We need a driver's window switch block for a car with four electric windows. It lies in the armrest of the driver's door and switches the motors directly; the car has no control unit for them.

1. Each window has its own control, which runs it up or down and stops it on release. The layout shows left from right and front from rear.
2. One further control cuts the feed to the passengers' own switches (30 A at most) and stays as set.
3. Supply is 12 V DC. Each motor draws 10 A; all four may run together for 10 s. Drop from supply pin to motor pin: 100 mV at most at 10 A.
4. With a control released, both leads of its motor are grounded. Pressed, exactly one is live. Open contacts stand at least 0.6 mm apart.
5. Near its end, a window control takes 3 to 9 N. It returns to within 1 degree of centre and survives a 50 N push.
6. Life is 50,000 operations, at -40 to +85 °C.
7. Drips get in and must run out. The long edge on the ground pin's side lies lowest.
8. The pocket is 122 by 50 mm, under a bezel that holds the block down. Nothing may stand more than 38 mm above the connector face, pressed or not.
9. The car's socket takes 11 round pins, 3.2 mm across and 10.8 long. With x from the first pins and y from the block's long middle line:
   - motors: x = 0, 12, 38, 50 at y = ±9, each motor's pair 12 apart in one row
   - supply (65.6, 5.3), ground (65.6, -5.3), passengers' feed (88.5, 11)
   - key block: centred on (77.5, 0), 11 by 18, 11.5 high, with a sloped shoulder at its root, 22.6 wide and 1.5 high

   Each pin, taken singly, bears a 60 N push or pull.
10. The window controls can be found in the dark.
11. We buy 100,000 a year, at 8 EUR each at most, tooling apart.

The designer's answer:

## What the brief loads

One motor path carries 10 A, the shared supply and return carry 40 A, and the passengers' feed carries 30 A. The hard mechanical cases are 50 N on the end of a control and 60 N on a pin. Eight motor leads must each change between ground and supply, so there are eight changeover contacts. The 8 EUR has to cover them all.

## Four windows in a 122 by 50 pocket

| Choice | Taken | Alternative, and why it loses |
|---|---|---|
| Layout | four rockers, two by two | All in line: 4 × 34.6 = 138 mm, over 122. Turned across and set abreast they fit, but one row can't show both left/right and front/rear |
| Switching | contacts in the block | Eight relays on a circuit board, at a rough 0.50 EUR each, take half the price |
| Springs | inside the caps | Below the deck: their upper ends come down from 27.6 to 18.1 mm, so the block grows by 9.5 mm, to 43 against 38 |
| Lockout | rocks over centre | A push-push latch needs a cam and a detent of its own |
| Base to housing | six snap barbs | Screws add pieces and driving time |

The body is 110 by 44 mm. Rocker pivots stand 38 mm apart along it and 22 across. The lockout lies across one end, behind a 2.2 mm partition.

## One plunger switches and returns

Each rocker carries two sprung plungers. Each presses on a V-shaped contact plate, which rocks on a fulcrum 1.6 mm to one side of its valley.

At rest the plunger sits in the valley and holds the plate on the ground contact. The spring gives 73,000 × 0.4⁴ / (8 × 2.2³ × 14) = 1.57 N/mm, and 2.34 mm of squeeze, with the trunnions' play taken up, makes 3.7 N.

At 13 degrees of tilt the nose has moved about 2.5 mm, past the fulcrum. The plate tips by 6 degrees, leaves ground, and only then meets supply. The two plates under a cap face opposite ways, so the other one stays on ground. Both plungers have climbed a slope; on release the springs drive them back, as long as the tracks are greased.

The open gaps follow from the arms: 7.6 × sin 6° = 0.8 mm at the ground contact and 9.2 × sin 6° = 1.0 mm at the supply contact.

Each plate sits in a forked support. The fork leans 25 degrees toward the valley, nearly square to the plate, so that the plate hangs close to its fulcrum and tips back freely as the plunger returns.

## A lockout that holds itself

The same plunger, with a stronger spring (5.8 N), stands on a flat plate that tips by 25 degrees. Once across the fulcrum it slides on down the slope and holds the cap on a stop, so the spring is also the detent. Shut, it presses square to the plate with 5.8 / cos 20° = 6.2 N, about 1.5 mm past the fulcrum. The contact lies 4.5 mm out and gets 6.2 × 1.5 / 4.5 = 2 N for the 30 A. Open, the plate lies on a plastic peg.

## Copper for 40 A

Supply and ground are stamped strips, each a spine with four cross bars. In one plane the bars of one would cut the spine of the other, so they lie one above the other, 1.6 mm apart. A spine is 5 × 0.6 = 3 mm² of copper. At 40 A that is 13 A/mm², which warms it by about 0.9 K a second. The narrowest place, beside a bar's stud hole, is (3.6 - 1.6) × 0.6 = 1.2 mm² and carries only 10 A.

## Hard pushes, drips and darkness

Trunnions on the caps snap 1.1 mm into springy loops in the housing. The loops are open below, so a low peak under each cap, 0.2 mm clear of it, takes a hard push. The end of the rocker's flange meets the deck and stops it at 13 degrees.

Sealing five moving caps would cost more than draining them. A lip 1.6 mm high runs round each rocker's opening, broken only at the loops, and four slots of 8 by 1.5 mm drain the base's floor, three of them along its low edge. The key block is hollow from below, under a closed floor; a hollow open above would have no drain and hold water.

An LED under each rocker shines through a small window in the cap.

## Materials and processes at 100,000 a year

| Piece | Material | Process | What it asks of the shape |
|---|---|---|---|
| Housing | PC-ABS | injection mould, two side slides | 1.5 mm walls, 0.6° draft |
| Base | PBT-GF30, stiff beside warm copper | injection mould, no slide | parted at the barbs' catch faces |
| Rockers, lockout cap | PC-ABS | injection mould, slides for trunnions | cored from below, drafted bores |
| Plungers | acetal | injection mould | drawn along the axis, no seam on the nose |
| Light windows | PC | injection mould | a ridge that starts the weld |
| Pins | brass, nickel plated | cold heading, neck knurled | no undercut |
| Plates, supports | brass, silver plated | stamping | 0.6 mm strip, inside bends of 0.6 |
| Strips | copper, tinned | progressive die | flat, with one step down |
| Springs | stainless 301 | coiling | closed ends |

Bought: 34 contact rivets with 0.3 mm of silver tin oxide on copper, which take less silver than solid contacts, and four 3 mm LEDs with built-in resistors.

## Order of assembly

1. Rivet the contacts into plates and strips.
2. Press the pins into the base; stake the supports over their tails.
3. Solder the LEDs to both strips in a jig and wash off the flux, before they go into the base.
4. Lay the strips in; heat-stake their studs and stake their two pins.
5. Grease the fulcrums and tracks; slide the plates into their forks.
6. Snap the housing on. The plates can be checked through its openings.
7. Weld the light windows; load springs and plungers, which grip each other and the caps.
8. Grease the trunnions, snap the caps in, and test continuity, drop, force and return.

## Check against the brief

| Need | Verdict |
|---|---|
| 1 Four controls | left/right and front/rear met by the layout; stop on release **missed** once the grease is gone, as a rocker can then stay down |
| 2 Lockout | two held positions; 30 A to be tested |
| 3 Current | strips warm by 9 K in 10 s, 13 K at their 2.5 mm² neck; the supply and ground pins' 1.8 mm tails, at 16 A/mm², to be tested. Drop estimated at 70 mV, to be tested |
| 4 Contacts | met released and fully pressed: 0.8 and 1.0 mm, about 2 mm at the lockout; **missed** if a rocker is held at about 4 to 5 degrees, where a plate can hang between its contacts |
| 5 Force | estimated 6.2 to 7.8 N, to be tested with the centring springs added |
| 5 Return | estimated 0.9 degrees at the worst play while greased, to be tested; **missed** once the grease is gone, as under 1 |
| 5 Push of 50 N | estimated 31 MPa at the flange's tip against 42, to be tested |
| 6 Life, temperature | to be tested |
| 7 Drips | slots at the low edge, to be tested; the key block's hollow opens below and holds no water |
| 8 Room | met: 110 by 44, and 33.4 mm high with a rocker pressed |
| 9 Socket, 60 N | pattern met. 60 / 2.8 mm² = 21 MPa under a pin's shoulder, 24 MPa in its tail; with the springs' 50 N when all rockers are pressed, 110 / (5 × 0.6) = 37 MPa if one barb took it all. Whether base and barbs bear this at +85 °C, and how far the floor bends, is to be tested |
| 10 Darkness | one lamp a rocker; brightness to be tested |
| 11 Price | not costed; direct contacts, snaps and thin silver serve it, but pieces and assembly, centring springs included, must be priced before release |

Trade-offs, of which I accept the first and the last two:
- The plungers' moulding play causes the return error. Nothing switches before about 4 degrees. With 0.25 mm, as in the other running fits, the error would be 1.1 degrees, over the 1 allowed. So the plungers have 0.2 mm, which leaves 1.1 × 0.2 / 0.25 = 0.9 degrees and asks for closer moulding; if the first samples are looser, the plungers' mould can be opened up.
- The plates don't snap over. A rocker held between about 5 and 10 degrees presses its contact with less than 0.5 N. To snap, they need their fulcrum above the centre of the plunger's nose, but taller forks would lift plate and nose alike and meet the caps' posts. So the tracks must sink and the plates hang from raised ears; the room for both is to be worked out, and the return error checked again with the longer plungers that this needs.
- The return depends on grease. Without it a rocker can stay down and its window close on someone, so each needs a centring spring that brings it back dry, within the 9 - 7.8 = 1.2 N still free. That adds four pieces, and whether so little force frees a dry rocker is to be tested.
- The lockout can balance within about half a degree of dead centre; its contact is open there.
- The housing's mould shuts off at only 0.6 degrees beside the loops, which will wear it.

Open points, neither of them in the model below yet; both hold up its release:
- the rockers' dry return
- the plates' snap

design.py (build123d, millimetres) builds the pieces and their assembly, and ends with product, the parts list, where each made piece names the folder of its shop programs. Its other words: bodies: what moves as one, the first standing still; joins: how the copies of a body hold; joints: a tree, each at 0 in the pose drawn; stops: copies that meet at the end of a range; followers: pushed along until they touch; springs: their two ends; order: each copy with the way it comes from, and how far; show: about six seconds of the product at work; stands: false if it is held, hung or bolted down; mounted: what a wall, door or bench holds; set: formed after fitting; part_of: the larger machine; yearly: how many are made in a year; spec: the ratings, loads, sizes and flows of such a product.

FILE: design.py
"""Master power-window switch: four rockers and a lockout on an 11-pin base.

Pieces are drawn caps up: x along the block, y across it, z up from the housing's rim.
"""
from math import cos, radians, sin, tan

from build123d import *


DRAFT, INSIDE_R = 0.6, 0.5
PLAY, SIDE_PLAY = 0.25, 0.2  # moulded running fits

# Housing
LENGTH, WIDTH, HEIGHT, WALL = 110, 44, 19.6, 1.5
BAYS = (19, 57)  # x of the rockers' pivots
ROW_Y = 11
LOCK_X = 91
PEAK_Z, PEAK_SLOPE = 21.6, 20
NOTCH_Z = 13.7
NOTCHES = ((80.7, 80.6, 87, 85.5), (98.3, 97.5, 104.2, 103.2))  # x at foot, top, top, foot
FIN_X, FIN_T, FIN_W, FIN_Z = 77.8, 2.2, 42, 30  # partition
WINDOW_W, WINDOW_H, CATCH_Z = 6.5, 3.5, 3.4
PANEL_W, PANEL_H, PANEL_R, PANEL_DEPTH = 98, 11.5, 3, 0.15  # field of the side slide
LEDGE_Z = 9  # the inner walls and the tongues' shelves stop the base when the socket is pushed on
TONGUE_W, TONGUE_T, TONGUE_Y, SHELF_Z = 7, 1.3, 6.5, 10.2  # springy loops that the trunnions snap into; face from a row's middle; root
WELL_GAP = 1.35  # all round a tongue
OPENING_L, LIP_T, LIP_H = 25.2, 1.2, 1.6  # under a rocker; a lip round every opening keeps out what runs over the deck
STOP_X, STOP_Y, STOP_L, STOP_T = (80.5, 102.5), 8, 5, 1.2  # ribs under the lockout's skirt

# Base; its pins and key block mate with the car's own 11-way harness socket
BASE_GAP, BASE_WALL = 0.15, 1.2
FACE_Z, FLOOR_Z, RIM_Z, RIM_W, RIB_W = 0.3, 2.3, -0.4, 1.7, 3
BARB_W, BARB_H, BARB = 5, 3, 0.75
KEY_X, KEY_L, KEY_W, KEY_Z, KEY_STEP, KEY_STEP_Z = 90.5, 11, 18, -11.2, 2.3, -1.2
PIN_D, PIN_L, PIN_TIP_R, PIN_DX, PIN_Y = 3.2, 10.8, 1.4, 6, 9
FEED_X, FEED_Y = 78.6, 5.3  # ground pin at -y, supply pin at +y
OUTLET_X = 101.5  # the lockout's pin
NECK_D, NECK_PRESS, TAIL_D, STAKE_D, STAKE_H = 2.6, 0.02, 1.8, 3, 0.6  # the neck as headed; its knurl's crests rise from it and bite into the base
PEG_PRESS = 0.1  # a peg of the base in its support
PILLAR_D, STUD_Y, PILLAR_Y = 2.4, 4.4, 17.3  # four pillars carry each bar; one of the two between its contacts has a stud
STUD_D, STUD_HOLE_D, STUD_HEAD_D, STUD_HEAD_H = 1.4, 1.6, 2.4, 0.7  # heat stakes
DRAINS = ((38, -1), (73, -1), (101, -1), (101, 1))  # x, side: slots in the floor along the rim that lies lowest in the door, and by the lockout
DRAIN_L, DRAIN_W = 8, 1.5
BARRIER_L, BARRIER_H = 11, 3.5  # rib between the supply and ground legs
SPRUE_AT, SPRUE_D, SPRUE_Z, SPRUE_DRAFT = (41.5, -8), 3, 10, 1  # the sprue's stub stands free in the tray, clear of the housing

# Caps
FLANGE_L, CAP_W, FLANGE_Z, FLANGE_TOP, FLAT_HALF = 34.6, 20, 21.8, 24.6, 8.5
OVAL_L, OVAL_W, CAP_DRAFT, CAP_EDGE = 32, 19.8, 2, 1
DISH = ((-17, 31), (0, 29.1), (17, 29.2))  # x, z along the rocker's top
LOCK_L, LOCK_W, LOCK_Z, LOCK_TOP, SKIRT_TOP, SKIRT_STEP = 42, 20.8, FLANGE_Z, 32.3, 27.3, 0.1
TILT, LOCK_ON, LOCK_OFF = 13, 4, -9  # degrees, +x end down
PIVOT_Z, TRUNNION_D, SNAP = 19, 2.5, 1.1
CHEEK_L, CHEEK_T, CAP_RIB_T, WEB_T = 12, 0.9, 1, 1.2  # a rocker's cheeks bear on the opening's edges when it is pushed across
POST_D, POST_Z, LANE = 5.3, 9, 3.5
LENS_X, LENS_Z, LENS_D, LENS_STEM, LENS_L, LENS_H = -10, 28.9, 4.4, 3, 1.8, 1.4
RIDGE_D, RIDGE_H, RIDGE_ANGLE = 3.7, 0.3, 60  # energy director under a light window's head

# Contact system, greased on its trunnions, tracks and fulcrums, all of it
T, BEND_R, CORNER, SLACK = 0.6, 0.6, 0.3, 0.1  # strip; slack of what is staked
BAR_W, SPINE_W, LEG_Y = 3.6, 5, 1.5  # copper for all four motors, 40 A; the spines lie at two heights, the legs side by side
GROUND_X, GROUND_Z, SUPPLY_X, SUPPLY_Z = 6, 5, 10.8, 7.2  # bars: from the pivot, underside
LEG_X, SPINE_END, DROP_X, PAD_EDGE = 69.5, 73.6, 75.2, 1.5 * TAIL_D  # where the strips step aside and down; metal round a pin
RIVET_D, TIP_D, TIP_H, TIP_CROWN, SET_D, SET_H = 1.2, 2.8, 0.8, 0.2, 2, 0.5
FULCRUM_X, FULCRUM_Z, WORK_SLOPE, REST_SLOPE, TIP_OVER = 1.6, 6.3, 35, 28, 6
FORK_W, FORK_GAP, PRONG_H, LUG_W, LUG_SPAN, LUG_PLAY = 6, 4, 1.7, 0.9, 5.8, 0.2
FORK_LEAN, FORK_KNEE = 25, 1.4  # a motor's fork leans toward the valley, so that the plate hangs close to its fulcrum; the bend, below the fork's floor
LOCK_FULCRUM_X, LOCK_ARM, LOCK_REST = 91.9, 4.5, 5.5  # from the fulcrum to contact and peg
LOCK_SHUT, LOCK_OPEN, LOCK_LEAN = 16, -9, 20  # the plate's two slopes; its fork leans further, so that it rocks on one edge
PLUNGER_D, PLUNGER_L, NOSE_R, NOSE_CONE = 3.05, 9, 0.7, 30  # length from the nose's centre
PLUNGER_PLAY = 0.2  # closer than the other running fits, as it sets how near to centre a rocker returns
SPRING_D, SPRING_WIRE = 2.6, 0.4
SPRING_COILS, SPRING_FREE, LOCK_COILS, LOCK_FREE = 14, 14.3, 16, 19.5
SEAT_L, SEAT_LEAD, GRIP = 1.5, 0.2, 0.08  # tapers in the bore and on the plunger grip the spring's end coils, so that nothing drops out
LED_D, LED_H, LEAD, LEAD_PITCH, STOPPER = 3, 5.2, 0.5, 2.54, 1.1  # T-1 package without a flange
LED_Z, CRANK_Z, LEAD_HOLE_D = 11.5, 10, 0.8


def slope(angle):
    return tan(radians(angle))


def about(x, z, angle):
    """A turn about the cross axis at x, z; a positive angle lowers the +x side."""
    return Pos(x, 0, z) * Rot(Y=angle) * Pos(-x, 0, -z)


def turned(place, x, z):
    point = (place * Pos(x, 0, z)).position
    return point.X, point.Z


# Sizes that follow from those above
HOLE_D, PIN_HOLE_D = RIVET_D + SLACK, TAIL_D + SLACK
CEILING, BAR_Y = HEIGHT - WALL, PILLAR_Y + PILLAR_D / 2
BASE_INSET = WALL + BASE_GAP + CATCH_Z * slope(DRAFT)
BASE_L, BASE_W = LENGTH - 2 * BASE_INSET, WIDTH - 2 * BASE_INSET
WELL_W, WELL_T = TONGUE_W + 2 * WELL_GAP, TONGUE_T + 2 * WELL_GAP
BEARING_Y = TONGUE_Y + (PIVOT_Z - SHELF_Z) * slope(DRAFT)  # a tongue's face at the pivot
CHEEK_Y = BEARING_Y - SIDE_PLAY
NOSE_Z = FULCRUM_Z - FULCRUM_X * slope(WORK_SLOPE) + (T + NOSE_R) / cos(radians(WORK_SLOPE))
SHOULDER_Z = (PLUNGER_D / 2 - NOSE_R / cos(radians(NOSE_CONE))) / slope(NOSE_CONE)  # where the nose's cone ends
BORE_END, LOCK_BORE_END = DISH[1][1] - WALL, LOCK_TOP - WALL
FLANGE_TIP_Z = PIVOT_Z + (HEIGHT - PIVOT_Z) / cos(radians(TILT)) + FLANGE_L / 2 * slope(TILT)  # the tip is the stop
CROWN_R = (TIP_D ** 2 / 4 + TIP_CROWN ** 2) / (2 * TIP_CROWN)
LOCK_CROWN = turned(Rot(Y=-LOCK_SHUT), -LOCK_ARM, CROWN_R - TIP_H)  # centre of the lockout's moving contact, from the fulcrum
LOCK_FULCRUM_Z = FLOOR_Z + T + TIP_H - CROWN_R + 2 * CROWN_R * cos(radians(LOCK_SHUT / 2)) - LOCK_CROWN[1]
LOCK_NOSE_Z = PIVOT_Z - (turned(Rot(Y=LOCK_SHUT), LOCK_X - LOCK_FULCRUM_X, PIVOT_Z - LOCK_FULCRUM_Z)[1]
                         - T - NOSE_R) / cos(radians(LOCK_SHUT + LOCK_ON))
SPRING_L, LOCK_SPRING_L = BORE_END - NOSE_Z - PLUNGER_L, LOCK_BORE_END - LOCK_NOSE_Z - PLUNGER_L

# A pole is one contact plate: x of its bay, y of its lane, and the way in x to its working contact.
ROCKERS = [(x, y) for x in BAYS for y in (-ROW_Y, ROW_Y)]
POLES = [(x, y + way * LANE, way) for x, y in ROCKERS for way in (1, -1)]
MOTOR_PINS = [(x + dx, y * PIN_Y / ROW_Y) for x, y in ROCKERS for dx in (-PIN_DX, PIN_DX)]
PINS = [*MOTOR_PINS, (OUTLET_X, ROW_Y), (FEED_X, -FEED_Y), (FEED_X, FEED_Y)]
FOOT_HOLES = [(-PIN_DX, PIN_Y - ROW_Y - LANE), (-PIN_DX, ROW_Y - PIN_Y - LANE)]  # one for the pin, one for a peg
PEGS = [(x - way * PIN_DX, y + way * FOOT_HOLES[abs(y) > ROW_Y][1]) for x, y, way in POLES]
GROUND_TIPS = [(x - way * GROUND_X, y) for x, y, way in POLES]
SUPPLY_TIPS = [(x + way * SUPPLY_X, y) for x, y, way in POLES]
GROUND_BARS, SUPPLY_BARS = ([x + dx for x in BAYS for dx in (-reach, reach)] for reach in (GROUND_X, SUPPLY_X))
GROUND_STUDS, SUPPLY_STUDS = ([(x + way * dx, way * STUD_Y) for x in BAYS for way in (1, -1)] for dx in (-GROUND_X, SUPPLY_X))
LOCK_TIP = (LOCK_FULCRUM_X + LOCK_CROWN[0] + 2 * CROWN_R * sin(radians(LOCK_SHUT / 2)), ROW_Y)

# A tongue: x of its pivot, y of its middle, and the way in y that it springs.
LOCK_TONGUES = [(LOCK_X, side * (ROW_Y + TONGUE_Y + TONGUE_T / 2), side) for side in (-1, 1)]
TONGUES = [*[(x, y + side * (TONGUE_Y + TONGUE_T / 2), side) for x, y in ROCKERS for side in (-1, 1)], *LOCK_TONGUES]

AT_REST = about(FULCRUM_X, FULCRUM_Z, -TIP_OVER)
REST_TIP = Pos(-GROUND_X, 0, GROUND_Z + T + 2 * TIP_H)
WORK_TIP = AT_REST * Pos(SUPPLY_X, 0, SUPPLY_Z + T + 2 * TIP_H)
ON_FULCRUM = Pos(FULCRUM_X, 0, FULCRUM_Z) * Rot(Y=-WORK_SLOPE)


def plan(rectangles):
    """A stamped outline from rectangles x0, y0, x1, y1."""
    with BuildSketch() as outline:
        for x0, y0, x1, y1 in rectangles:
            with Locations(((x0 + x1) / 2, (y0 + y1) / 2)):
                Rectangle(abs(x1 - x0), abs(y1 - y0))
        fillet(outline.vertices(), CORNER)
    return outline.sketch


def bent(path):
    """The edge view of strip bent along its middle line."""
    with BuildSketch(Plane.XZ) as edge:
        with BuildLine():
            FilletPolyline(*path, radius=BEND_R + T / 2)
        trace(line_width=T)
    return edge.sketch


def lugs(angle):
    """Four lugs embrace prongs that stand this angle off square, from the fulcrum at x = 0; the sloping plate hangs on the upper two."""
    notch = T / cos(radians(angle)) + T * slope(angle)
    return [(x, -LUG_SPAN / 2, x + LUG_W, LUG_SPAN / 2) for x in (-LUG_PLAY - LUG_W, notch)]


def rocker_outline(round_end):
    with BuildSketch() as outline:
        Rectangle(FLANGE_L, CAP_W)
        fillet(outline.vertices().group_by(Axis.X)[-1], 0.5)
        fillet(outline.vertices().group_by(Axis.X)[0], CAP_W / 2 - 0.5 if round_end else 0.5)
    return outline.sketch


def flange_underside():
    return [(-FLANGE_L / 2, FLANGE_TIP_Z), (-FLAT_HALF, FLANGE_Z), (FLAT_HALF, FLANGE_Z), (FLANGE_L / 2, FLANGE_TIP_Z)]


def side_panel():
    with BuildSketch(Plane.XZ) as panel:
        with Locations((LENGTH / 2, 0)):
            RectangleRounded(PANEL_W, 2 * PANEL_H, PANEL_R)
    return panel.sketch


def peak():
    """Round about the pivot, it bears a cap that is pressed hard."""
    crown = PEAK_Z - PIVOT_Z
    rise = PIVOT_Z + crown / cos(radians(PEAK_SLOPE)) - HEIGHT
    half = rise / slope(PEAK_SLOPE)
    with BuildSketch() as side:
        Polygon((-half, 0), (half, 0), (half, HEIGHT), (0, HEIGHT + rise), (-half, HEIGHT), align=None)
        fillet(side.vertices().group_by(Axis.Y)[-1], crown)
    return side.sketch


def tongue():
    with BuildPart() as blade:
        with BuildSketch(Plane.XY.offset(SHELF_Z)):
            Rectangle(TONGUE_W, TONGUE_T)
        extrude(amount=HEIGHT, taper=DRAFT)
        extrude(Plane.XZ * peak(), amount=TONGUE_T, both=True, mode=Mode.INTERSECT)
    return blade.part


def well():
    with BuildPart() as room:
        with BuildSketch(Plane.XY.offset(SHELF_Z)):
            Rectangle(WELL_W, WELL_T)
        extrude(amount=HEIGHT, taper=-DRAFT)
    return room.part


def housing_outside():
    with BuildPart() as outside:
        with BuildSketch(), Locations((LENGTH / 2, 0)):
            RectangleRounded(LENGTH, WIDTH, 0.5)
        extrude(amount=FIN_Z, taper=DRAFT)
        with BuildSketch(Plane.XZ):
            Rectangle(LENGTH, HEIGHT, align=Align.MIN)
            with Locations([(x, 0) for x in BAYS]):
                add(peak())
            for notch in NOTCHES:
                Polygon(*reversed(list(zip(notch, (NOTCH_Z, HEIGHT, HEIGHT, NOTCH_Z)))), align=None, mode=Mode.SUBTRACT)
        extrude(amount=WIDTH, both=True, mode=Mode.INTERSECT)
        with BuildSketch(Plane.XY.offset(NOTCH_Z)), Locations((LOCK_X, 0)):  # the recess between the lockout's tabs drains through the notches
            Rectangle(LOCK_W - 2, WIDTH - 2 * (WALL + NOTCH_Z * slope(DRAFT)))
        extrude(amount=HEIGHT, taper=-DRAFT, mode=Mode.SUBTRACT)
        with BuildSketch(Plane.XY.offset(HEIGHT)), Locations((FIN_X, 0)):
            RectangleRounded(FIN_T, FIN_W, 1)
        extrude(amount=FIN_Z - HEIGHT, taper=CAP_DRAFT)
        fillet(outside.edges().group_by(Axis.Z)[-1], 0.5)
        for x, angle in zip(STOP_X, (LOCK_OFF, LOCK_ON)):
            with BuildPart():  # the lockout's stops
                with BuildSketch(Plane.XY.offset(NOTCH_Z)), Locations((x, STOP_Y), (x, -STOP_Y)):
                    Rectangle(STOP_L, STOP_T)
                extrude(amount=LOCK_Z - NOTCH_Z, taper=DRAFT)
                split(bisect_by=Plane(about(LOCK_X, PIVOT_Z, angle)).offset(LOCK_Z), keep=Keep.BOTTOM)
        with BuildSketch(Plane.XY.offset(HEIGHT)), Locations(ROCKERS):  # lips
            SlotOverall(OPENING_L + 2 * LIP_T, 2 * (TONGUE_Y + LIP_T))
        extrude(amount=LIP_H, taper=DRAFT)
        with BuildSketch(Plane.XY.offset(NOTCH_Z)):
            with Locations([(x, y - side * WELL_GAP / 4) for x, y, side in LOCK_TONGUES]):
                Rectangle(WELL_W + 2 * LIP_T, WELL_T + 2 * LIP_T)
            with Locations((LOCK_X, ROW_Y)):
                Rectangle(WELL_W + 2 * LIP_T, POST_D + 2 * WALL)
        extrude(amount=LIP_H, taper=DRAFT)
        with Locations([(x, y - side * (TONGUE_T + WELL_GAP)) for x, y, side in LOCK_TONGUES]):  # the lockout's peaks
            add(tongue())
        with BuildSketch(Plane.XY.offset(SHELF_Z)), Locations(ROCKERS):  # openings
            SlotOverall(OPENING_L, 2 * TONGUE_Y)
        extrude(amount=HEIGHT, taper=-DRAFT, mode=Mode.SUBTRACT)
        with Locations([(x, y) for x, y, _ in TONGUES]):  # each tongue stands free in a well
            add(well(), mode=Mode.SUBTRACT)
            add(tongue())
    return outside.part


def housing_room():
    cross_x, step_x, end_x = sum(BAYS) / 2, NOTCHES[0][0] - WALL, NOTCHES[1][3] + WALL
    groove, pad_t = (TRUNNION_D + PLAY) / 2, ROW_Y - TONGUE_Y
    with BuildPart() as room:
        with BuildSketch(Plane.XZ):
            Polygon((0, 0), (LENGTH, 0), (LENGTH, CEILING), (end_x + 1, CEILING), (end_x, NOTCH_Z - WALL),
                    (step_x, NOTCH_Z - WALL), (step_x - 0.2, CEILING), (0, CEILING), align=None)
            with Locations((cross_x, CEILING)):
                Trapezoid(WALL, CEILING - LEDGE_Z, 90 - DRAFT, rotation=180, align=(Align.CENTER, Align.MIN), mode=Mode.SUBTRACT)
        extrude(amount=WIDTH, both=True)
        with BuildSketch(), Locations((LENGTH / 2, 0)):
            RectangleRounded(LENGTH - 2 * WALL, WIDTH - 2 * WALL, INSIDE_R)
        extrude(amount=FIN_Z, taper=DRAFT, mode=Mode.INTERSECT)
        with BuildSketch(Plane.XY.offset(PEAK_Z)):  # wall between the rows
            Rectangle(step_x + 1, WALL, align=(Align.MIN, Align.CENTER))
        extrude(amount=PEAK_Z - LEDGE_Z, dir=(0, 0, -1), taper=DRAFT, mode=Mode.SUBTRACT)
        with BuildSketch(Plane.XY.offset(PEAK_Z)):  # pivot pads: the shelf under a tongue, and a rib at either side of its well
            with Locations([(x, y + side * (pad_t - TONGUE_T) / 2) for x, y, side in TONGUES]):
                Rectangle(WELL_W + 2 * LIP_T, pad_t + 2 * SIDE_PLAY)
        extrude(amount=PEAK_Z - LEDGE_Z, dir=(0, 0, -1), taper=DRAFT, mode=Mode.SUBTRACT)
        for x, y, side in TONGUES:  # the springs take up the trunnions' play in these grooves
            with BuildSketch(Plane.XZ.offset(-y - side * TONGUE_T / 2)), Locations((x, PIVOT_Z)):
                Trapezoid(2 * (groove + PIVOT_Z * slope(DRAFT)), PIVOT_Z, 90 - DRAFT, align=(Align.CENTER, Align.MAX))
                Circle(groove)
            extrude(amount=side * WALL)
        with BuildSketch(Plane.XY.offset(NOTCH_Z - WALL)), Locations((LOCK_X, ROW_Y)):  # this slot's sides stop the lockout's post when it is pushed across
            RectangleRounded(POST_D + 3, POST_D + 3 * SIDE_PLAY, 1)
        extrude(amount=2 * WALL + LIP_H, taper=DRAFT)
    return room.part


def make_housing():
    with BuildPart() as skin:
        extrude(side_panel(), amount=WIDTH, both=True)
        with BuildSketch(Plane.XY), Locations((LENGTH / 2, 0)):
            Rectangle(LENGTH, WIDTH - 2 * PANEL_DEPTH)
        extrude(amount=HEIGHT, taper=DRAFT, mode=Mode.SUBTRACT)
    with BuildPart() as housing:
        add(housing_outside())
        add(housing_room(), mode=Mode.SUBTRACT)
        add(skin.part, mode=Mode.SUBTRACT)
        with BuildSketch(Plane.XZ), Locations([(x, CATCH_Z + WINDOW_H / 2) for x in (*BAYS, LOCK_X)]):
            Rectangle(WINDOW_W, WINDOW_H)
        extrude(amount=WIDTH, both=True, mode=Mode.SUBTRACT)
    return housing.part


def add_stakes(places, z, shank_d, head_d, head_h, staked):
    """Shanks through a strip that lies at z, with their heads or as long as they are before staking."""
    with BuildSketch(Plane.XY.offset(z)) as shanks, Locations(places):
        Circle(shank_d / 2)
    extrude(shanks.sketch, amount=T if staked else T + head_h * (head_d / shank_d) ** 2)
    if staked:
        with BuildSketch(Plane.XY.offset(z + T)) as heads, Locations(places):
            Circle(head_d / 2)
        extrude(heads.sketch, amount=head_h)

def make_base(staked=True):
    with BuildPart() as base:
        with BuildSketch(Plane.XY.offset(CATCH_Z)) as parting, Locations((LENGTH / 2, 0)):
            RectangleRounded(BASE_L, BASE_W, 0.6)
        extrude(amount=LEDGE_Z - PLAY - CATCH_Z, taper=DRAFT)
        extrude(parting.sketch, amount=CATCH_Z - RIM_Z, dir=(0, 0, -1), taper=DRAFT)
        with BuildSketch(Plane.XY.offset(FLOOR_Z)), Locations((LENGTH / 2, 0)):
            RectangleRounded(BASE_L - 2 * BASE_WALL, BASE_W - 2 * BASE_WALL, 0.6)
        extrude(amount=LEDGE_Z, taper=-DRAFT, mode=Mode.SUBTRACT)
        fillet(base.edges().filter_by_position(Axis.Z, FLOOR_Z - 0.01, FLOOR_Z + 0.01), INSIDE_R)
        with BuildSketch(Plane.XY.offset(RIM_Z)):  # a low rim and two ribs on the connector face
            with Locations((LENGTH / 2, 0)):
                Rectangle(BASE_L - 2 * RIM_W, BASE_W - 2 * RIM_W)
            with Locations([(x, 0) for x in BAYS]):
                Rectangle(RIB_W, WIDTH, mode=Mode.SUBTRACT)
        extrude(amount=FACE_Z - RIM_Z, taper=CAP_DRAFT, mode=Mode.SUBTRACT)
        with BuildSketch([Plane.YZ.offset(x) for x in (*BAYS, LOCK_X)]):  # barbs
            y = BASE_W / 2
            Polygon((y - 0.5, CATCH_Z), (y + BARB, CATCH_Z), (y + BARB - 0.1, CATCH_Z + 1), (y - 0.2, CATCH_Z + BARB_H), (y - 0.5, CATCH_Z + BARB_H), align=None)
            mirror(about=Plane.YZ)
        extrude(amount=BARB_W / 2, both=True)
        with BuildSketch(Plane.XY.offset(KEY_Z)), Locations((KEY_X, 0)):  # key block
            RectangleRounded(KEY_L, KEY_W, 0.3)
        extrude(amount=FACE_Z - KEY_Z, taper=-DRAFT)
        with BuildSketch(Plane.YZ.offset(KEY_X)), Locations((0, FACE_Z)):
            Trapezoid(KEY_W + 2 * KEY_STEP, FACE_Z - KEY_STEP_Z, 30, rotation=180, align=(Align.CENTER, Align.MIN))
        extrude(amount=KEY_L / 2, both=True)
        with BuildSketch(Plane.XY.offset(KEY_Z)), Locations((KEY_X, 0)):  # cored from below, under a closed floor, so that it holds no water
            RectangleRounded(KEY_L - 2 * WALL, KEY_W - 2 * WALL, 0.6)
        extrude(amount=FACE_Z - KEY_Z, taper=DRAFT, mode=Mode.SUBTRACT)
        with Locations(PINS):
            Cylinder((NECK_D - NECK_PRESS) / 2, 2 * LEDGE_Z, mode=Mode.SUBTRACT)
        with BuildSketch(Plane.XY.offset(FACE_Z)):  # drains
            with Locations([(x, side * (BASE_W / 2 - RIM_W - SLACK - DRAIN_W / 2)) for x, side in DRAINS]):
                SlotOverall(DRAIN_L, DRAIN_W)
        extrude(amount=FLOOR_Z, taper=-DRAFT, mode=Mode.SUBTRACT)
        with BuildSketch(Plane.XY.offset(FLOOR_Z)), Locations((SPINE_END + T + BARRIER_L / 2, 0)):  # barrier
            SlotOverall(BARRIER_L, BASE_WALL)
        extrude(amount=BARRIER_H, taper=DRAFT)
        with BuildSketch(Plane.XY.offset(FLOOR_Z)), Locations(SPRUE_AT):  # the sprue's stub
            Circle(SPRUE_D / 2)
        extrude(amount=SPRUE_Z - FLOOR_Z, taper=SPRUE_DRAFT)
        with Locations((*LOCK_TIP, FLOOR_Z)):  # room for a rivet's tail
            Cylinder(TIP_D / 2 + SIDE_PLAY, 2 * (SET_H + PLAY), mode=Mode.SUBTRACT)
        with BuildSketch(Plane.XY.offset(FLOOR_Z)), Locations((LOCK_FULCRUM_X + LOCK_REST, ROW_Y)):  # the open lockout plate lies on its peg
            Circle(TAIL_D / 2)
        extrude(amount=LOCK_FULCRUM_Z + (LOCK_REST + TAIL_D / 2) * slope(LOCK_OPEN) - FLOOR_Z)
        with BuildSketch(Plane.XY.offset(FLOOR_Z)), Locations(PEGS):  # each support is pressed onto a peg, so that it can't turn
            Circle((PIN_HOLE_D + PEG_PRESS) / 2)
        extrude(amount=2 * T)
        chamfer(base.edges(Select.LAST).group_by(Axis.Z)[-1], CORNER)
        for bars, studs, z in ((GROUND_BARS, GROUND_STUDS, GROUND_Z), (SUPPLY_BARS, SUPPLY_STUDS, SUPPLY_Z)):
            with BuildSketch(Plane.XY.offset(FLOOR_Z)), Locations([(x, side * y) for x in bars for y in (STUD_Y, PILLAR_Y) for side in (-1, 1)]):
                Circle(PILLAR_D / 2)
            extrude(amount=z - FLOOR_Z, taper=DRAFT)
            add_stakes(studs, z, STUD_D, STUD_HEAD_D, STUD_HEAD_H, staked)
    return base.part


def dished_oval(inset):
    """The rocker's oval, or with an inset the room inside it."""
    z = FLANGE_Z if inset else FLANGE_TOP
    with BuildPart() as oval:
        with BuildSketch(Plane.XY.offset(z)):
            SlotOverall(OVAL_L - 2 * inset, OVAL_W - 2 * inset)
        extrude(amount=DISH[0][1] - z, taper=CAP_DRAFT)
        with BuildSketch(Plane.XZ):
            with BuildLine():
                top = ThreePointArc(*[(x, z - inset) for x, z in DISH])
                Polyline(top @ 0, (DISH[0][0], 2 * HEIGHT), (DISH[2][0], 2 * HEIGHT), top @ 1)
            make_face()
        extrude(amount=CAP_W, both=True, mode=Mode.SUBTRACT)
        fillet(oval.faces().sort_by(Axis.Z)[-1].edges(), INSIDE_R if inset else CAP_EDGE)
    return oval.part


def rocker_room():
    with BuildPart() as room:
        add(dished_oval(WALL))
        with BuildSketch(Plane.XY.offset(LENS_Z - LENS_L)), Locations((LENS_X, 0)):  # boss under the light window
            Circle(LANE)
        extrude(amount=2 * LENS_L, taper=-DRAFT, mode=Mode.SUBTRACT)
        with BuildSketch(Plane.XY.offset(FLANGE_TOP)), GridLocations(0, 2 * LANE, 1, 2):  # ribs carry the finger's push to the posts
            Rectangle(OVAL_L, CAP_RIB_T)
        extrude(amount=DISH[0][1] - FLANGE_TOP, taper=-DRAFT, mode=Mode.SUBTRACT)
    return room.part


def pivots(row_y, cheek_l, wall_y, roof):
    """Two cheeks with trunnions, whose ends are bevelled below to spread the tongues on the way in."""
    cheek_y, tip_y, low = row_y + CHEEK_Y, row_y + BEARING_Y + SNAP, PIVOT_Z - TRUNNION_D / 2
    with BuildPart() as pair:
        with BuildSketch(Plane.XZ.offset(-tip_y)), Locations((0, PIVOT_Z)):
            Circle(TRUNNION_D / 2)
        extrude(amount=tip_y - cheek_y + CHEEK_T / 2)
        with BuildSketch(Plane.YZ):
            Polygon((cheek_y + 0.1, low), (tip_y, low), (tip_y, PIVOT_Z + 0.2), align=None)
        extrude(amount=TRUNNION_D, both=True, mode=Mode.SUBTRACT)
        with BuildSketch(Plane.XY.offset(low - 0.5)), Locations((0, cheek_y)):
            Rectangle(cheek_l, CHEEK_T, align=(Align.CENTER, Align.MAX))
        extrude(amount=roof - low + 0.5, taper=-DRAFT)
        with BuildSketch(Plane.XY.offset(FLANGE_Z)), Locations((0, cheek_y - CHEEK_T / 2)):  # a web over the trunnion ties the cheek to the cap's side
            Rectangle(TRUNNION_D + SLACK, wall_y - cheek_y, align=(Align.CENTER, Align.MIN))
        extrude(amount=roof - FLANGE_Z, taper=-DRAFT)
        mirror(about=Plane.XZ)
    return pair.part


def add_posts(places, end, roof):
    with BuildSketch(Plane.XY.offset(POST_Z)) as posts, Locations(places):
        Circle(POST_D / 2)
    extrude(posts.sketch, amount=roof - POST_Z, taper=-DRAFT)
    with BuildSketch(Plane.XY.offset(POST_Z)) as bores, Locations(places):
        Circle((PLUNGER_D + PLUNGER_PLAY) / 2)
    extrude(bores.sketch, amount=end - SEAT_L - POST_Z, taper=DRAFT, mode=Mode.SUBTRACT)
    with Locations([(x, y, end - SEAT_L / 2) for x, y in places]):  # the spring's seat
        Cone((PLUNGER_D + PLUNGER_PLAY) / 2 - (end - SEAT_L - POST_Z) * slope(DRAFT), (SPRING_D - GRIP) / 2, SEAT_L, mode=Mode.SUBTRACT)


def make_rocker(round_end=False):
    roof = DISH[1][1] - 1
    with BuildPart() as rocker:
        with BuildSketch(Plane.XY.offset(FLANGE_Z)):
            add(rocker_outline(round_end))
        extrude(amount=FLANGE_TOP - FLANGE_Z, taper=DRAFT)
        with BuildSketch(Plane.XZ):
            Polygon((FLANGE_L / 2, 0), *reversed(flange_underside()), (-FLANGE_L / 2, 0), align=None)
        extrude(amount=CAP_W, both=True, mode=Mode.SUBTRACT)
        add(dished_oval(0))
        add(rocker_room(), mode=Mode.SUBTRACT)
        add(pivots(0, CHEEK_L, OVAL_W / 2 - 0.5, roof))
        with BuildSketch(Plane.XY.offset(POST_Z)):  # a web ties the posts together
            Rectangle(WEB_T, LANE)
        extrude(amount=roof - POST_Z, taper=-DRAFT)
        add_posts([(0, -LANE), (0, LANE)], BORE_END, roof)
        with Locations((LENS_X, 0, LENS_Z)):  # seat of the light window
            Cylinder((LENS_D + SLACK) / 2, 2 * LENS_H, align=(Align.CENTER, Align.CENTER, Align.MIN), mode=Mode.SUBTRACT)
            Cylinder(LENS_STEM / 2, 2 * LENS_L, mode=Mode.SUBTRACT)
    return rocker.part


def make_end_rocker():
    return make_rocker(round_end=True)


def lockout_room():
    with BuildPart() as room:
        with BuildSketch(Plane.XY.offset(LOCK_Z)):
            SlotOverall(LOCK_L - 2 * WALL, LOCK_W - 2 * WALL, rotation=90)
        extrude(amount=LOCK_TOP - WALL - LOCK_Z, taper=CAP_DRAFT)
        fillet(room.edges().group_by(Axis.Z)[-1], INSIDE_R)
        with BuildSketch(Plane.XY.offset(LOCK_Z)):
            Rectangle(LOCK_W / 2 - WALL + SKIRT_STEP, LOCK_L - 2 * WALL, align=(Align.MAX, Align.CENTER))
        extrude(amount=SKIRT_TOP - WALL - LOCK_Z, taper=CAP_DRAFT)
    return room.part


def make_lockout_cap():
    roof = LOCK_TOP - 1
    with BuildPart() as cap:
        with BuildSketch(Plane.XY.offset(LOCK_Z)):
            SlotOverall(LOCK_L, LOCK_W, rotation=90)
        extrude(amount=LOCK_TOP - LOCK_Z, taper=CAP_DRAFT)
        fillet(cap.edges().group_by(Axis.Z)[-1], CAP_EDGE)
        with BuildSketch(Plane.XY.offset(LOCK_Z)):  # square skirt on the rockers' side
            Rectangle(LOCK_W / 2 + SKIRT_STEP, LOCK_L + SKIRT_STEP, align=(Align.MAX, Align.CENTER))
        extrude(amount=SKIRT_TOP - LOCK_Z, taper=CAP_DRAFT)
        add(lockout_room(), mode=Mode.SUBTRACT)
        add(pivots(ROW_Y, TONGUE_W, LOCK_L / 2 - 0.7, roof))
        with BuildSketch(Plane.XY.offset(LOCK_Z)):  # a web from cheek to cheek bears on the peaks
            Rectangle(CAP_RIB_T, 2 * (ROW_Y + CHEEK_Y))
        extrude(amount=roof - LOCK_Z, taper=-DRAFT)
        add_posts([(0, ROW_Y)], LOCK_BORE_END, roof)
    return cap.part


def make_light_window():
    # Its stem locates it and its head is welded ultrasonically; the ridge is drawn as moulded, and melts into the rocker's seat
    with BuildPart() as lens:
        with BuildSketch(Plane.XZ):
            with BuildLine():
                r = (LENS_STEM - SLACK) / 2
                Polyline((0, LENS_H), (0, -LENS_L), (r - 0.2, -LENS_L), (r, 0.3 - LENS_L), (r, 0), (LENS_D / 2, 0), (LENS_D / 2, LENS_H - 0.4))
                TangentArc((0, LENS_H), (LENS_D / 2, LENS_H - 0.4), tangent=(1, 0))
            make_face()
            with Locations((RIDGE_D / 2, 0)):  # energy director
                foot = RIDGE_H * slope(RIDGE_ANGLE / 2)
                Polygon((-foot, 0), (0, -RIDGE_H), (foot, 0), align=None)
        revolve(axis=Axis.Z)
    return lens.part


def make_plunger():
    top, spigot = PLUNGER_D / 2 - (PLUNGER_L - SHOULDER_Z) * slope(DRAFT), (SPRING_D + GRIP) / 2 - SPRING_WIRE  # tapered like its bore
    with BuildPart() as plunger:
        with BuildSketch(Plane.XZ):
            with BuildLine():
                nose = CenterArc((0, 0), NOSE_R, -90, 90 - NOSE_CONE)
                Polyline(nose @ 1, (PLUNGER_D / 2, SHOULDER_Z), (top, PLUNGER_L), (spigot, PLUNGER_L),
                         (spigot - SEAT_LEAD, PLUNGER_L + SEAT_L), (0, PLUNGER_L + SEAT_L), nose @ 0)
            make_face()
        revolve(axis=Axis.Z)
    return plunger.part


def make_spring(length=SPRING_L):
    with BuildPart() as spring:
        with BuildSketch():
            Circle(SPRING_D / 2)
            Circle(SPRING_D / 2 - SPRING_WIRE, mode=Mode.SUBTRACT)
        extrude(amount=length)
    return spring.part


def make_lockout_spring():
    return make_spring(LOCK_SPRING_L)


def make_pin(staked=True):
    """The knurled neck is pressed into the base, and the strip is staked down on its shoulder, metal against metal."""
    neck = FLOOR_Z - FACE_Z
    with BuildPart() as pin:
        with BuildSketch():
            Circle(PIN_D / 2)
        extrude(amount=-PIN_L)
        fillet(pin.edges().sort_by(Axis.Z)[0], PIN_TIP_R)
        with BuildSketch():
            Circle(NECK_D / 2)
        extrude(amount=neck)
        add_stakes([(0, 0)], neck, TAIL_D, STAKE_D, STAKE_H, staked)
    return pin.part


def make_contact_rivet():  # a contact maker's bimetal rivet, as set
    with BuildPart() as rivet:
        with BuildSketch(Plane.XZ):
            with BuildLine():
                Polyline((0, TIP_H), (0, -T - SET_H), (SET_D / 2, -T - SET_H), (SET_D / 2, -T), (RIVET_D / 2, -T), (RIVET_D / 2, 0),
                         (TIP_D / 2, 0), (TIP_D / 2, TIP_H - TIP_CROWN))
                TangentArc((0, TIP_H), (TIP_D / 2, TIP_H - TIP_CROWN), tangent=(1, 0))
            make_face()
        revolve(axis=Axis.Z)
    return rivet.part


def plate_path():
    """Rest wing, valley and working wing; the working wing lies level once the plate has tipped."""
    x, z = turned(Pos(0, 0, NOSE_Z) * Rot(Y=(REST_SLOPE - WORK_SLOPE) / 2), 0, -(NOSE_R + T / 2) / cos(radians(REST_SLOPE + WORK_SLOPE) / 2))
    rest, work, tipped = REST_TIP.position.Z + T / 2, SUPPLY_Z + 1.5 * T + 2 * TIP_H, WORK_SLOPE - TIP_OVER
    knee = FULCRUM_X + (work - FULCRUM_Z - T / 2 / cos(radians(tipped))) / slope(tipped)
    return [(-GROUND_X - TIP_D / 2 - SIDE_PLAY, rest), (x - (rest - z) / slope(REST_SLOPE), rest), (x, z),
            turned(AT_REST, knee, work), turned(AT_REST, SUPPLY_X + BAR_W / 2, work)]


PLATE_LUGS = lugs(WORK_SLOPE - FORK_LEAN)


def make_contact_plate():
    with BuildPart() as plate:
        extrude(bent(plate_path()), amount=BAR_W / 2, both=True)
        ends = plate.edges().sort_by(Axis.X)
        fillet([e for e in ends[:8] + ends[-8:] if abs(e.length - T) < 0.01], CORNER)
        with BuildSketch(Plane(ON_FULCRUM)):
            lower, upper = PLATE_LUGS
            add(plan([(lower[0], -BAR_W / 2, upper[2] + 2 * CORNER + SLACK, BAR_W / 2), lower, upper]))
        extrude(amount=T)
        with Locations(REST_TIP, WORK_TIP):
            Cylinder(HOLE_D / 2, 4 * T, mode=Mode.SUBTRACT)
    return plate.part


SEESAW_PLAN = [(-LOCK_REST - TAIL_D, -BAR_W / 2, LOCK_ARM + BAR_W / 2, BAR_W / 2), *lugs(LOCK_LEAN - LOCK_OPEN)]


def make_lockout_plate():
    """A seesaw: once the plunger has crossed the fulcrum, it slides down the slope and holds the cap on its stop."""
    with BuildPart() as plate:
        with BuildSketch():
            add(plan(SEESAW_PLAN))
            with Locations((LOCK_ARM, 0)):
                Circle(HOLE_D / 2, mode=Mode.SUBTRACT)
        extrude(amount=T)
    return plate.part


def fork_path(holes, fulcrum, lean):
    floor, heel, z = fulcrum * Rot(Y=lean), holes[0][0] - PAD_EDGE, FLOOR_Z + T / 2
    x, top = turned(floor, T / 2, PRONG_H)
    if lean < 0:  # it leans back over its foot, from a knee
        return [(heel, z), (fulcrum.position.X + T / 2, z), turned(floor, T / 2, -FORK_KNEE), (x, top)]
    return [(heel, z), (x - (top - z) * slope(lean), z), (x, top)]


def foot_plan(holes, end):
    (x, y0), (_, y1) = holes
    if y0 == y1:
        return [(x - PAD_EDGE, -FORK_W / 2, end, FORK_W / 2)]
    return [(x + TAIL_D, -FORK_W / 2, end, FORK_W / 2), (x - PAD_EDGE, y0 - PAD_EDGE, x + PAD_EDGE, y1 + PAD_EDGE)]


def fork(holes, fulcrum, lean):
    """A foot with a fork; a plate rocks on one edge of the fork's floor."""
    floor = fulcrum * Rot(Y=lean)
    with BuildPart() as support:
        extrude(bent(fork_path(holes, fulcrum, lean)), amount=CAP_W, both=True)
        with BuildSketch():
            add(plan(foot_plan(holes, fulcrum.position.X + 2)))
            with Locations(holes):
                Circle(PIN_HOLE_D / 2, mode=Mode.SUBTRACT)
        extrude(amount=HEIGHT, mode=Mode.INTERSECT)
        with Locations(floor):
            Box(4 * T, FORK_GAP, 2 * PRONG_H, align=(Align.CENTER, Align.CENTER, Align.MIN), mode=Mode.SUBTRACT)
        fillet(support.edges().filter_by(floor.x_axis).group_by(Axis.Z)[-1], CORNER)
    return support.part


SUPPORT = (FOOT_HOLES, Pos(FULCRUM_X, 0, FULCRUM_Z), -FORK_LEAN)
LOCK_SUPPORT = ([(LOCK_FULCRUM_X - OUTLET_X, 0), (-LOCK_REST, 0)], Pos(0, 0, LOCK_FULCRUM_Z), LOCK_LEAN)


def make_support():
    return fork(*SUPPORT)


def make_lockout_support():
    return fork(*LOCK_SUPPORT)


def strip_layout(bars, z, side, tips, studs):
    """Middle line, outline and holes of a bus strip: a spine with four bars, and a leg that steps down to its pin."""
    path = [(bars[0] - BAR_W / 2, z + T / 2), (DROP_X, z + T / 2), (DROP_X, FLOOR_Z + T / 2), (LOCK_X, FLOOR_Z + T / 2)]
    outline = [(bars[0], -SPINE_W / 2, SPINE_END, SPINE_W / 2), (LEG_X, side * LEG_Y, FEED_X + PAD_EDGE, side * (FEED_Y + PAD_EDGE)),
               *[(x - BAR_W / 2, -BAR_Y, x + BAR_W / 2, BAR_Y) for x in bars]]
    holes = [*[(x, y, HOLE_D) for x, y in tips], *[(x, y, STUD_HOLE_D) for x, y in studs],
             *[(x, y, LEAD_HOLE_D) for x in bars[::2] for y in (-ROW_Y, ROW_Y)], (FEED_X, side * FEED_Y, PIN_HOLE_D)]
    return path, outline, holes


def ground_layout():
    return strip_layout(GROUND_BARS, GROUND_Z, -1, GROUND_TIPS, GROUND_STUDS)


def supply_layout():
    path, outline, holes = strip_layout(SUPPLY_BARS, SUPPLY_Z, 1, [*SUPPLY_TIPS, LOCK_TIP], SUPPLY_STUDS)
    x, y = LOCK_TIP  # an arm runs on to the lockout's contact
    arm = [(FEED_X, LEG_Y, FEED_X + SPINE_W, y), (FEED_X, y - SPINE_W / 2, x + BAR_W / 2, y + SPINE_W / 2)]
    return path, outline + arm, holes


def bus_strip(path, outline, holes):
    with BuildPart() as strip:
        extrude(bent(path), amount=WIDTH / 2, both=True)
        with BuildSketch():
            add(plan(outline))
            for x, y, d in holes:
                with Locations((x, y)):
                    Circle(d / 2, mode=Mode.SUBTRACT)
        extrude(amount=HEIGHT, mode=Mode.INTERSECT)
    return strip.part


def make_ground_strip():
    return bus_strip(*ground_layout())


def make_supply_strip():
    return bus_strip(*supply_layout())

def make_lamp():  # the anode stands on the supply bar by its stopper, the cathode is cranked to the ground bar
    cathode = SUPPLY_X - GROUND_X
    with BuildPart() as lamp:
        with Locations((LEAD_PITCH / 2, 0, LED_Z)):
            Cylinder(LED_D / 2, LED_H, align=(Align.CENTER, Align.CENTER, Align.MIN))
        fillet(lamp.edges().sort_by(Axis.Z)[-1], LED_D / 2 - 0.1)
        with BuildSketch(Plane.XZ):
            with BuildLine():
                FilletPolyline((LEAD_PITCH, LED_Z), (LEAD_PITCH, CRANK_Z), (cathode, CRANK_Z), (cathode, GROUND_Z - SET_H), radius=BEND_R)
            trace(line_width=LEAD)
            with Locations((0, LED_Z)):
                Rectangle(LEAD, LED_Z - SUPPLY_Z + SET_H, align=(Align.CENTER, Align.MAX))
            with Locations((0, SUPPLY_Z + T)):
                Rectangle(STOPPER, STOPPER, align=(Align.CENTER, Align.MIN))
        extrude(amount=LEAD / 2, both=True)
    return lamp.part


POSE = Pos(0, 0, WIDTH / 2) * Rot(X=-90)
UP, DOWN = [0, 1, 0], [0, -1, 0]
FLIP = Rot(X=180)
caps = [POSE * Pos(x, y) for x, y in ROCKERS]
poles = [POSE * Pos(x, y) * Rot(Z=90 - 90 * way) for x, y, way in POLES]
lock_cap = POSE * Pos(LOCK_X, 0) * about(0, PIVOT_Z, LOCK_ON)
lock_fork = POSE * Pos(LOCK_FULCRUM_X, ROW_Y) * Rot(Z=180)
seesaw = lock_fork * Pos(0, 0, LOCK_FULCRUM_Z) * Rot(Y=LOCK_SHUT)
noses = [*[pole * Pos(0, 0, NOSE_Z) for pole in poles], lock_cap * Pos(0, ROW_Y, LOCK_NOSE_Z)]
rivets = [*[POSE * Pos(x, y, GROUND_Z + T) for x, y in GROUND_TIPS],
          *[POSE * Pos(x, y, SUPPLY_Z + T) for x, y in SUPPLY_TIPS], POSE * Pos(*LOCK_TIP, FLOOR_Z + T),
          *[pole * tip * FLIP for pole in poles for tip in (REST_TIP, WORK_TIP)], seesaw * Pos(LOCK_ARM, 0) * FLIP]

if __name__ == "__main__":
    end_rocker, rocker, lens, plunger, spring = make_end_rocker(), make_rocker(), make_light_window(), make_plunger(), make_spring()
    pin, rivet, plate, support, lamp = make_pin(), make_contact_rivet(), make_contact_plate(), make_support(), make_lamp()
    assembly = Compound(children=[
        POSE * make_housing(),  # Housing-1
        POSE * make_base(),  # Base-1
        *[POSE * Pos(x, y, FACE_Z) * pin for x, y in PINS],  # Pin
        POSE * make_ground_strip(),  # Ground strip-1
        POSE * make_supply_strip(),  # Supply strip-1
        *[pole * support for pole in poles],  # Support
        lock_fork * make_lockout_support(),  # Lockout support-1
        *[pole * plate for pole in poles],  # Contact plate
        seesaw * make_lockout_plate(),  # Lockout plate-1
        *[place * rivet for place in rivets],  # Contact rivet
        *[cap * Pos(-SUPPLY_X, 0) * lamp for cap in caps],  # LED
        *[cap * end_rocker for cap in caps[:2]],  # End rocker
        *[cap * rocker for cap in caps[2:]],  # Rocker
        *[cap * Pos(LENS_X, 0, LENS_Z) * lens for cap in caps],  # Light window
        lock_cap * make_lockout_cap(),  # Lockout cap-1
        *[nose * plunger for nose in noses],  # Plunger
        *[nose * Pos(0, 0, PLUNGER_L) * spring for nose in noses[:8]],  # Spring
        noses[8] * Pos(0, 0, PLUNGER_L) * make_lockout_spring(),  # Lockout spring-1
    ])


def at(place, x=0, y=0, z=0):
    return list((place * Pos(x, y, z)).position)


def along(place, x=0, y=0, z=0):
    return list((place * Pos(x, y, z)).position - place.position)


def copies(name, first, last):
    return [f"{name}-{n}" for n in range(first, last + 1)]


def put(names, way=UP, travel=25):
    return {"put": names, "from": way, "travel": travel}


CAP_COPIES = [*copies("End rocker", 1, 2), *copies("Rocker", 1, 2), "Lockout cap-1"]
CAP_NAMES = ["front left", "front right", "rear left", "rear right", "lockout"]
PLATE_COPIES = [*copies("Contact plate", 1, 8), "Lockout plate-1"]
SPRING_COPIES = [*copies("Spring", 1, 8), "Lockout spring-1"]
SUPPORT_COPIES = [*copies("Support", 1, 8), "Lockout support-1"]
PLATE_RIVETS = [copies("Contact rivet", 18 + 2 * i, min(19 + 2 * i, 34)) for i in range(9)]
STRIP_RIVETS = {"Ground strip-1": copies("Contact rivet", 1, 8), "Supply strip-1": copies("Contact rivet", 9, 17)}

bodies = {"frame": ["Housing-1", "Base-1"]}
joins = [["Base-1", "Housing-1", "snap"], ["Pin-10", "Ground strip-1", "stake"], ["Pin-11", "Supply strip-1", "stake"],
         *[[pin, "Base-1", "press"] for pin in copies("Pin", 1, 11)], *[["Base-1", foot, "press"] for foot in copies("Support", 1, 8)]]
joints, stops, followers, springs, strip_groups, plate_groups, cap_groups = [], [], [], [], [], [], []

for strip, tips in STRIP_RIVETS.items():
    joins += [["Base-1", strip, "stake"], *[[tip, strip, "stake"] for tip in tips], *[[led, strip, "solder"] for led in copies("LED", 1, 4)]]
    strip_groups.append({"group": strip[:-2], "steps": [{"put": [strip]}, put(tips, travel=6)]})

# The lamps are soldered from below in a jig, and the flux is washed off, before the strips meet any plastic
bus_group = {"group": "bus", "steps": [{"put": ["@Supply strip"]}, put(copies("LED", 1, 4)), put(["@Ground strip"], DOWN)]}

for i, (name, cap) in enumerate(zip(CAP_NAMES, CAP_COPIES)):
    own = slice(2 * i, 2 * i + 2)
    bodies[name] = [cap, *SPRING_COPIES[own]]
    steps = [{"put": [cap]}]
    if name == "lockout":
        pivot, ends, inward = at(lock_cap, z=PIVOT_Z), [LOCK_OFF - LOCK_ON, 0], along(lock_cap, z=-1)
        holder = ["Plunger-9", "Lockout plate-1"]  # past the fulcrum, the plunger holds the cap on either stop
    else:
        pivot, ends, inward = at(caps[i], z=PIVOT_Z), [-TILT, TILT], DOWN
        holder = "hand"  # let go, its two plungers slide back into their valleys and centre it
        bodies[name].append(f"Light window-{i + 1}")
        joins.append([f"Light window-{i + 1}", cap, "weld"])
        steps.append(put([f"Light window-{i + 1}"], travel=6))
    joins.append([cap, "Housing-1", "snap"])
    joints.append({"name": name, "type": "hinge", "on": "frame", "moves": name, "at": pivot, "axis": along(POSE, y=1), "range": ends, "holds_by": holder})
    stops += [{"joint": name, "at": end, "between": [cap, "Housing-1"]} for end in ends]
    steps += [put(SPRING_COPIES[own], inward), put(copies("Plunger", 1, 9)[own], inward)]
    cap_groups += [{"group": name, "steps": steps}, put(["@" + name], travel=30)]

# A plunger has no stops of its own: its range is the lift that its plate can give
for i, (track, nose, coil) in enumerate(zip(PLATE_COPIES, noses, SPRING_COPIES)):
    n, cap, lift = i + 1, CAP_NAMES[i // 2], f"plunger {i + 1}"
    bodies[lift] = [f"Plunger-{n}"]
    joints.append({"name": lift, "type": "slide", "on": cap, "moves": lift, "at": at(nose), "axis": along(nose, z=1), "range": [-0.3, 1.6]})
    followers.append({"joint": lift, "between": [f"Plunger-{n}", track], "toward": -1})
    seat = PLUNGER_L + (LOCK_SPRING_L if cap == "lockout" else SPRING_L)
    springs.append({"copy": coil, "from": [lift, at(nose, z=PLUNGER_L)], "to": [cap, at(nose, z=seat)]})

for i, (plate_copy, tips) in enumerate(zip(PLATE_COPIES, PLATE_RIVETS)):
    n, cap, tilt = i + 1, CAP_NAMES[i // 2], f"plate {i + 1}"
    bodies[tilt] = [plate_copy, *tips]
    joins += [[f"Pin-{n}", SUPPORT_COPIES[i], "stake"], *[[tip, plate_copy, "stake"] for tip in tips]]
    if cap == "lockout":
        fulcrum, axis, swing, thrown = at(seesaw), along(POSE, y=1), LOCK_SHUT - LOCK_OPEN, LOCK_OFF - LOCK_ON
        ends = [[tips[0], "Contact rivet-17"], [plate_copy, "Base-1"]]
        steps, way_in = [put(tips, along(seesaw, z=-1), 6)], along(lock_fork * Rot(Y=LOCK_LEAN), z=1)
    else:
        fulcrum, axis, swing, thrown = at(poles[i], FULCRUM_X, 0, FULCRUM_Z), along(poles[i], y=1), TIP_OVER, -POLES[i][2] * TILT
        ends = [[tips[0], f"Contact rivet-{n}"], [tips[1], f"Contact rivet-{8 + n}"]]  # ground, supply
        steps, way_in = [put(tips[:1], DOWN, 6), put(tips[1:], along(poles[i] * WORK_TIP, z=-1), 6)], along(poles[i] * Rot(Y=-FORK_LEAN), z=1)
    joints.append({"name": tilt, "type": "hinge", "on": "frame", "moves": tilt, "at": fulcrum, "axis": axis, "range": [0, swing], "after": {cap: thrown}})
    stops += [{"joint": tilt, "at": end, "between": pair} for end, pair in zip((0, swing), ends)]
    plate_groups += [{"group": tilt, "steps": [{"put": [plate_copy]}, *steps]}, put(["@" + tilt], way_in)]


def press(*ways):
    """The rockers pressed one way or the other, or let go, with the plates that tip."""
    move = {name: way * TILT for name, way in zip(CAP_NAMES, ways)}
    move |= {f"plate {i + 1}": TIP_OVER * (ways[i // 2] == -pole[2]) for i, pole in enumerate(POLES)}
    return {"move": move, "seconds": 0.7}


product = {
    "name": "Master power-window switch",
    "yearly": 100000,
    "part_of": "car door",
    "stands": False,
    "mounted": ["Housing-1"],  # held under the armrest's bezel
    "pieces": {
        "Housing": {"folder": "housing", "material": "PC-ABS", "finish": "#2b2c30 plastic"},
        "Base": {"folder": "base", "material": "PBT-GF30", "finish": "#2b2b2b plastic", "set": True},
        "End rocker": {"folder": "end_rocker", "material": "PC-ABS", "finish": "#2b2c30 plastic"},
        "Rocker": {"folder": "rocker", "material": "PC-ABS", "finish": "#2b2c30 plastic"},
        "Lockout cap": {"folder": "lockout_cap", "material": "PC-ABS", "finish": "#2b2c30 plastic"},
        "Light window": {"folder": "light_window", "material": "PC", "finish": "clear"},
        "Plunger": {"folder": "plunger", "material": "acetal (POM)", "finish": "white plastic"},
        "Spring": {"folder": "spring", "material": "stainless spring steel 301", "finish": "stainless steel"},
        "Lockout spring": {"folder": "lockout_spring", "material": "stainless spring steel 301", "finish": "stainless steel"},
        "Pin": {"folder": "pin", "material": "brass C260", "finish": "nickel", "set": True},
        "Contact rivet": {"bought": "bimetal contact rivet, head 2.8 x 0.8, shank 1.2, 0.3 of silver tin oxide on copper",
                          "material": "copper", "finish": "silver", "grams": 0.06, "set": True},
        "Contact plate": {"folder": "contact_plate", "material": "brass C260", "finish": "silver"},
        "Lockout plate": {"folder": "lockout_plate", "material": "brass C260", "finish": "silver"},
        "Support": {"folder": "support", "material": "brass C260", "finish": "silver"},
        "Lockout support": {"folder": "lockout_support", "material": "brass C260", "finish": "silver"},
        "Ground strip": {"folder": "ground_strip", "material": "copper", "finish": "tin"},
        "Supply strip": {"folder": "supply_strip", "material": "copper", "finish": "tin"},
        "LED": {"bought": "LED 3 mm flangeless amber, 12 V 10 mA, with built-in resistor", "finish": "#ffb000 plastic", "grams": 0.15},
    },
    "bodies": bodies,
    "joins": joins,
    "joints": joints,
    "stops": stops,
    "followers": followers,
    "springs": springs,
    "order": [{"put": ["Base-1"]}, put(copies("Pin", 1, 11), DOWN), put(SUPPORT_COPIES), *strip_groups, bus_group, put(["@bus"]),
              *plate_groups, put(["Housing-1"], travel=30), *cap_groups],
    "show": [{"light": True, "seconds": 0.5}, press(1, 0, 0, 1), press(0, 0, 0, 0), press(-1, 1, 1, -1), press(0, 0, 0, 0),
             press(0, -1, -1, 0), press(0, 0, 0, 0),
             {"move": {"lockout": LOCK_OFF - LOCK_ON, "plate 9": LOCK_SHUT - LOCK_OPEN}, "seconds": 0.7},
             {"move": {"lockout": 0, "plate 9": 0}, "seconds": 0.7}],
    # The watts are what one pole switches, behind the car's own fuse; the strips carry four times that, and the lamps take 0.5 W
    "spec": {"volts": 12, "watts": 120, "size": [LENGTH, None, WIDTH],
             "loads": [{"on": "Pin-1", "newtons": 60, "way": DOWN}, {"joint": "front left", "newtons": 50}]},
}
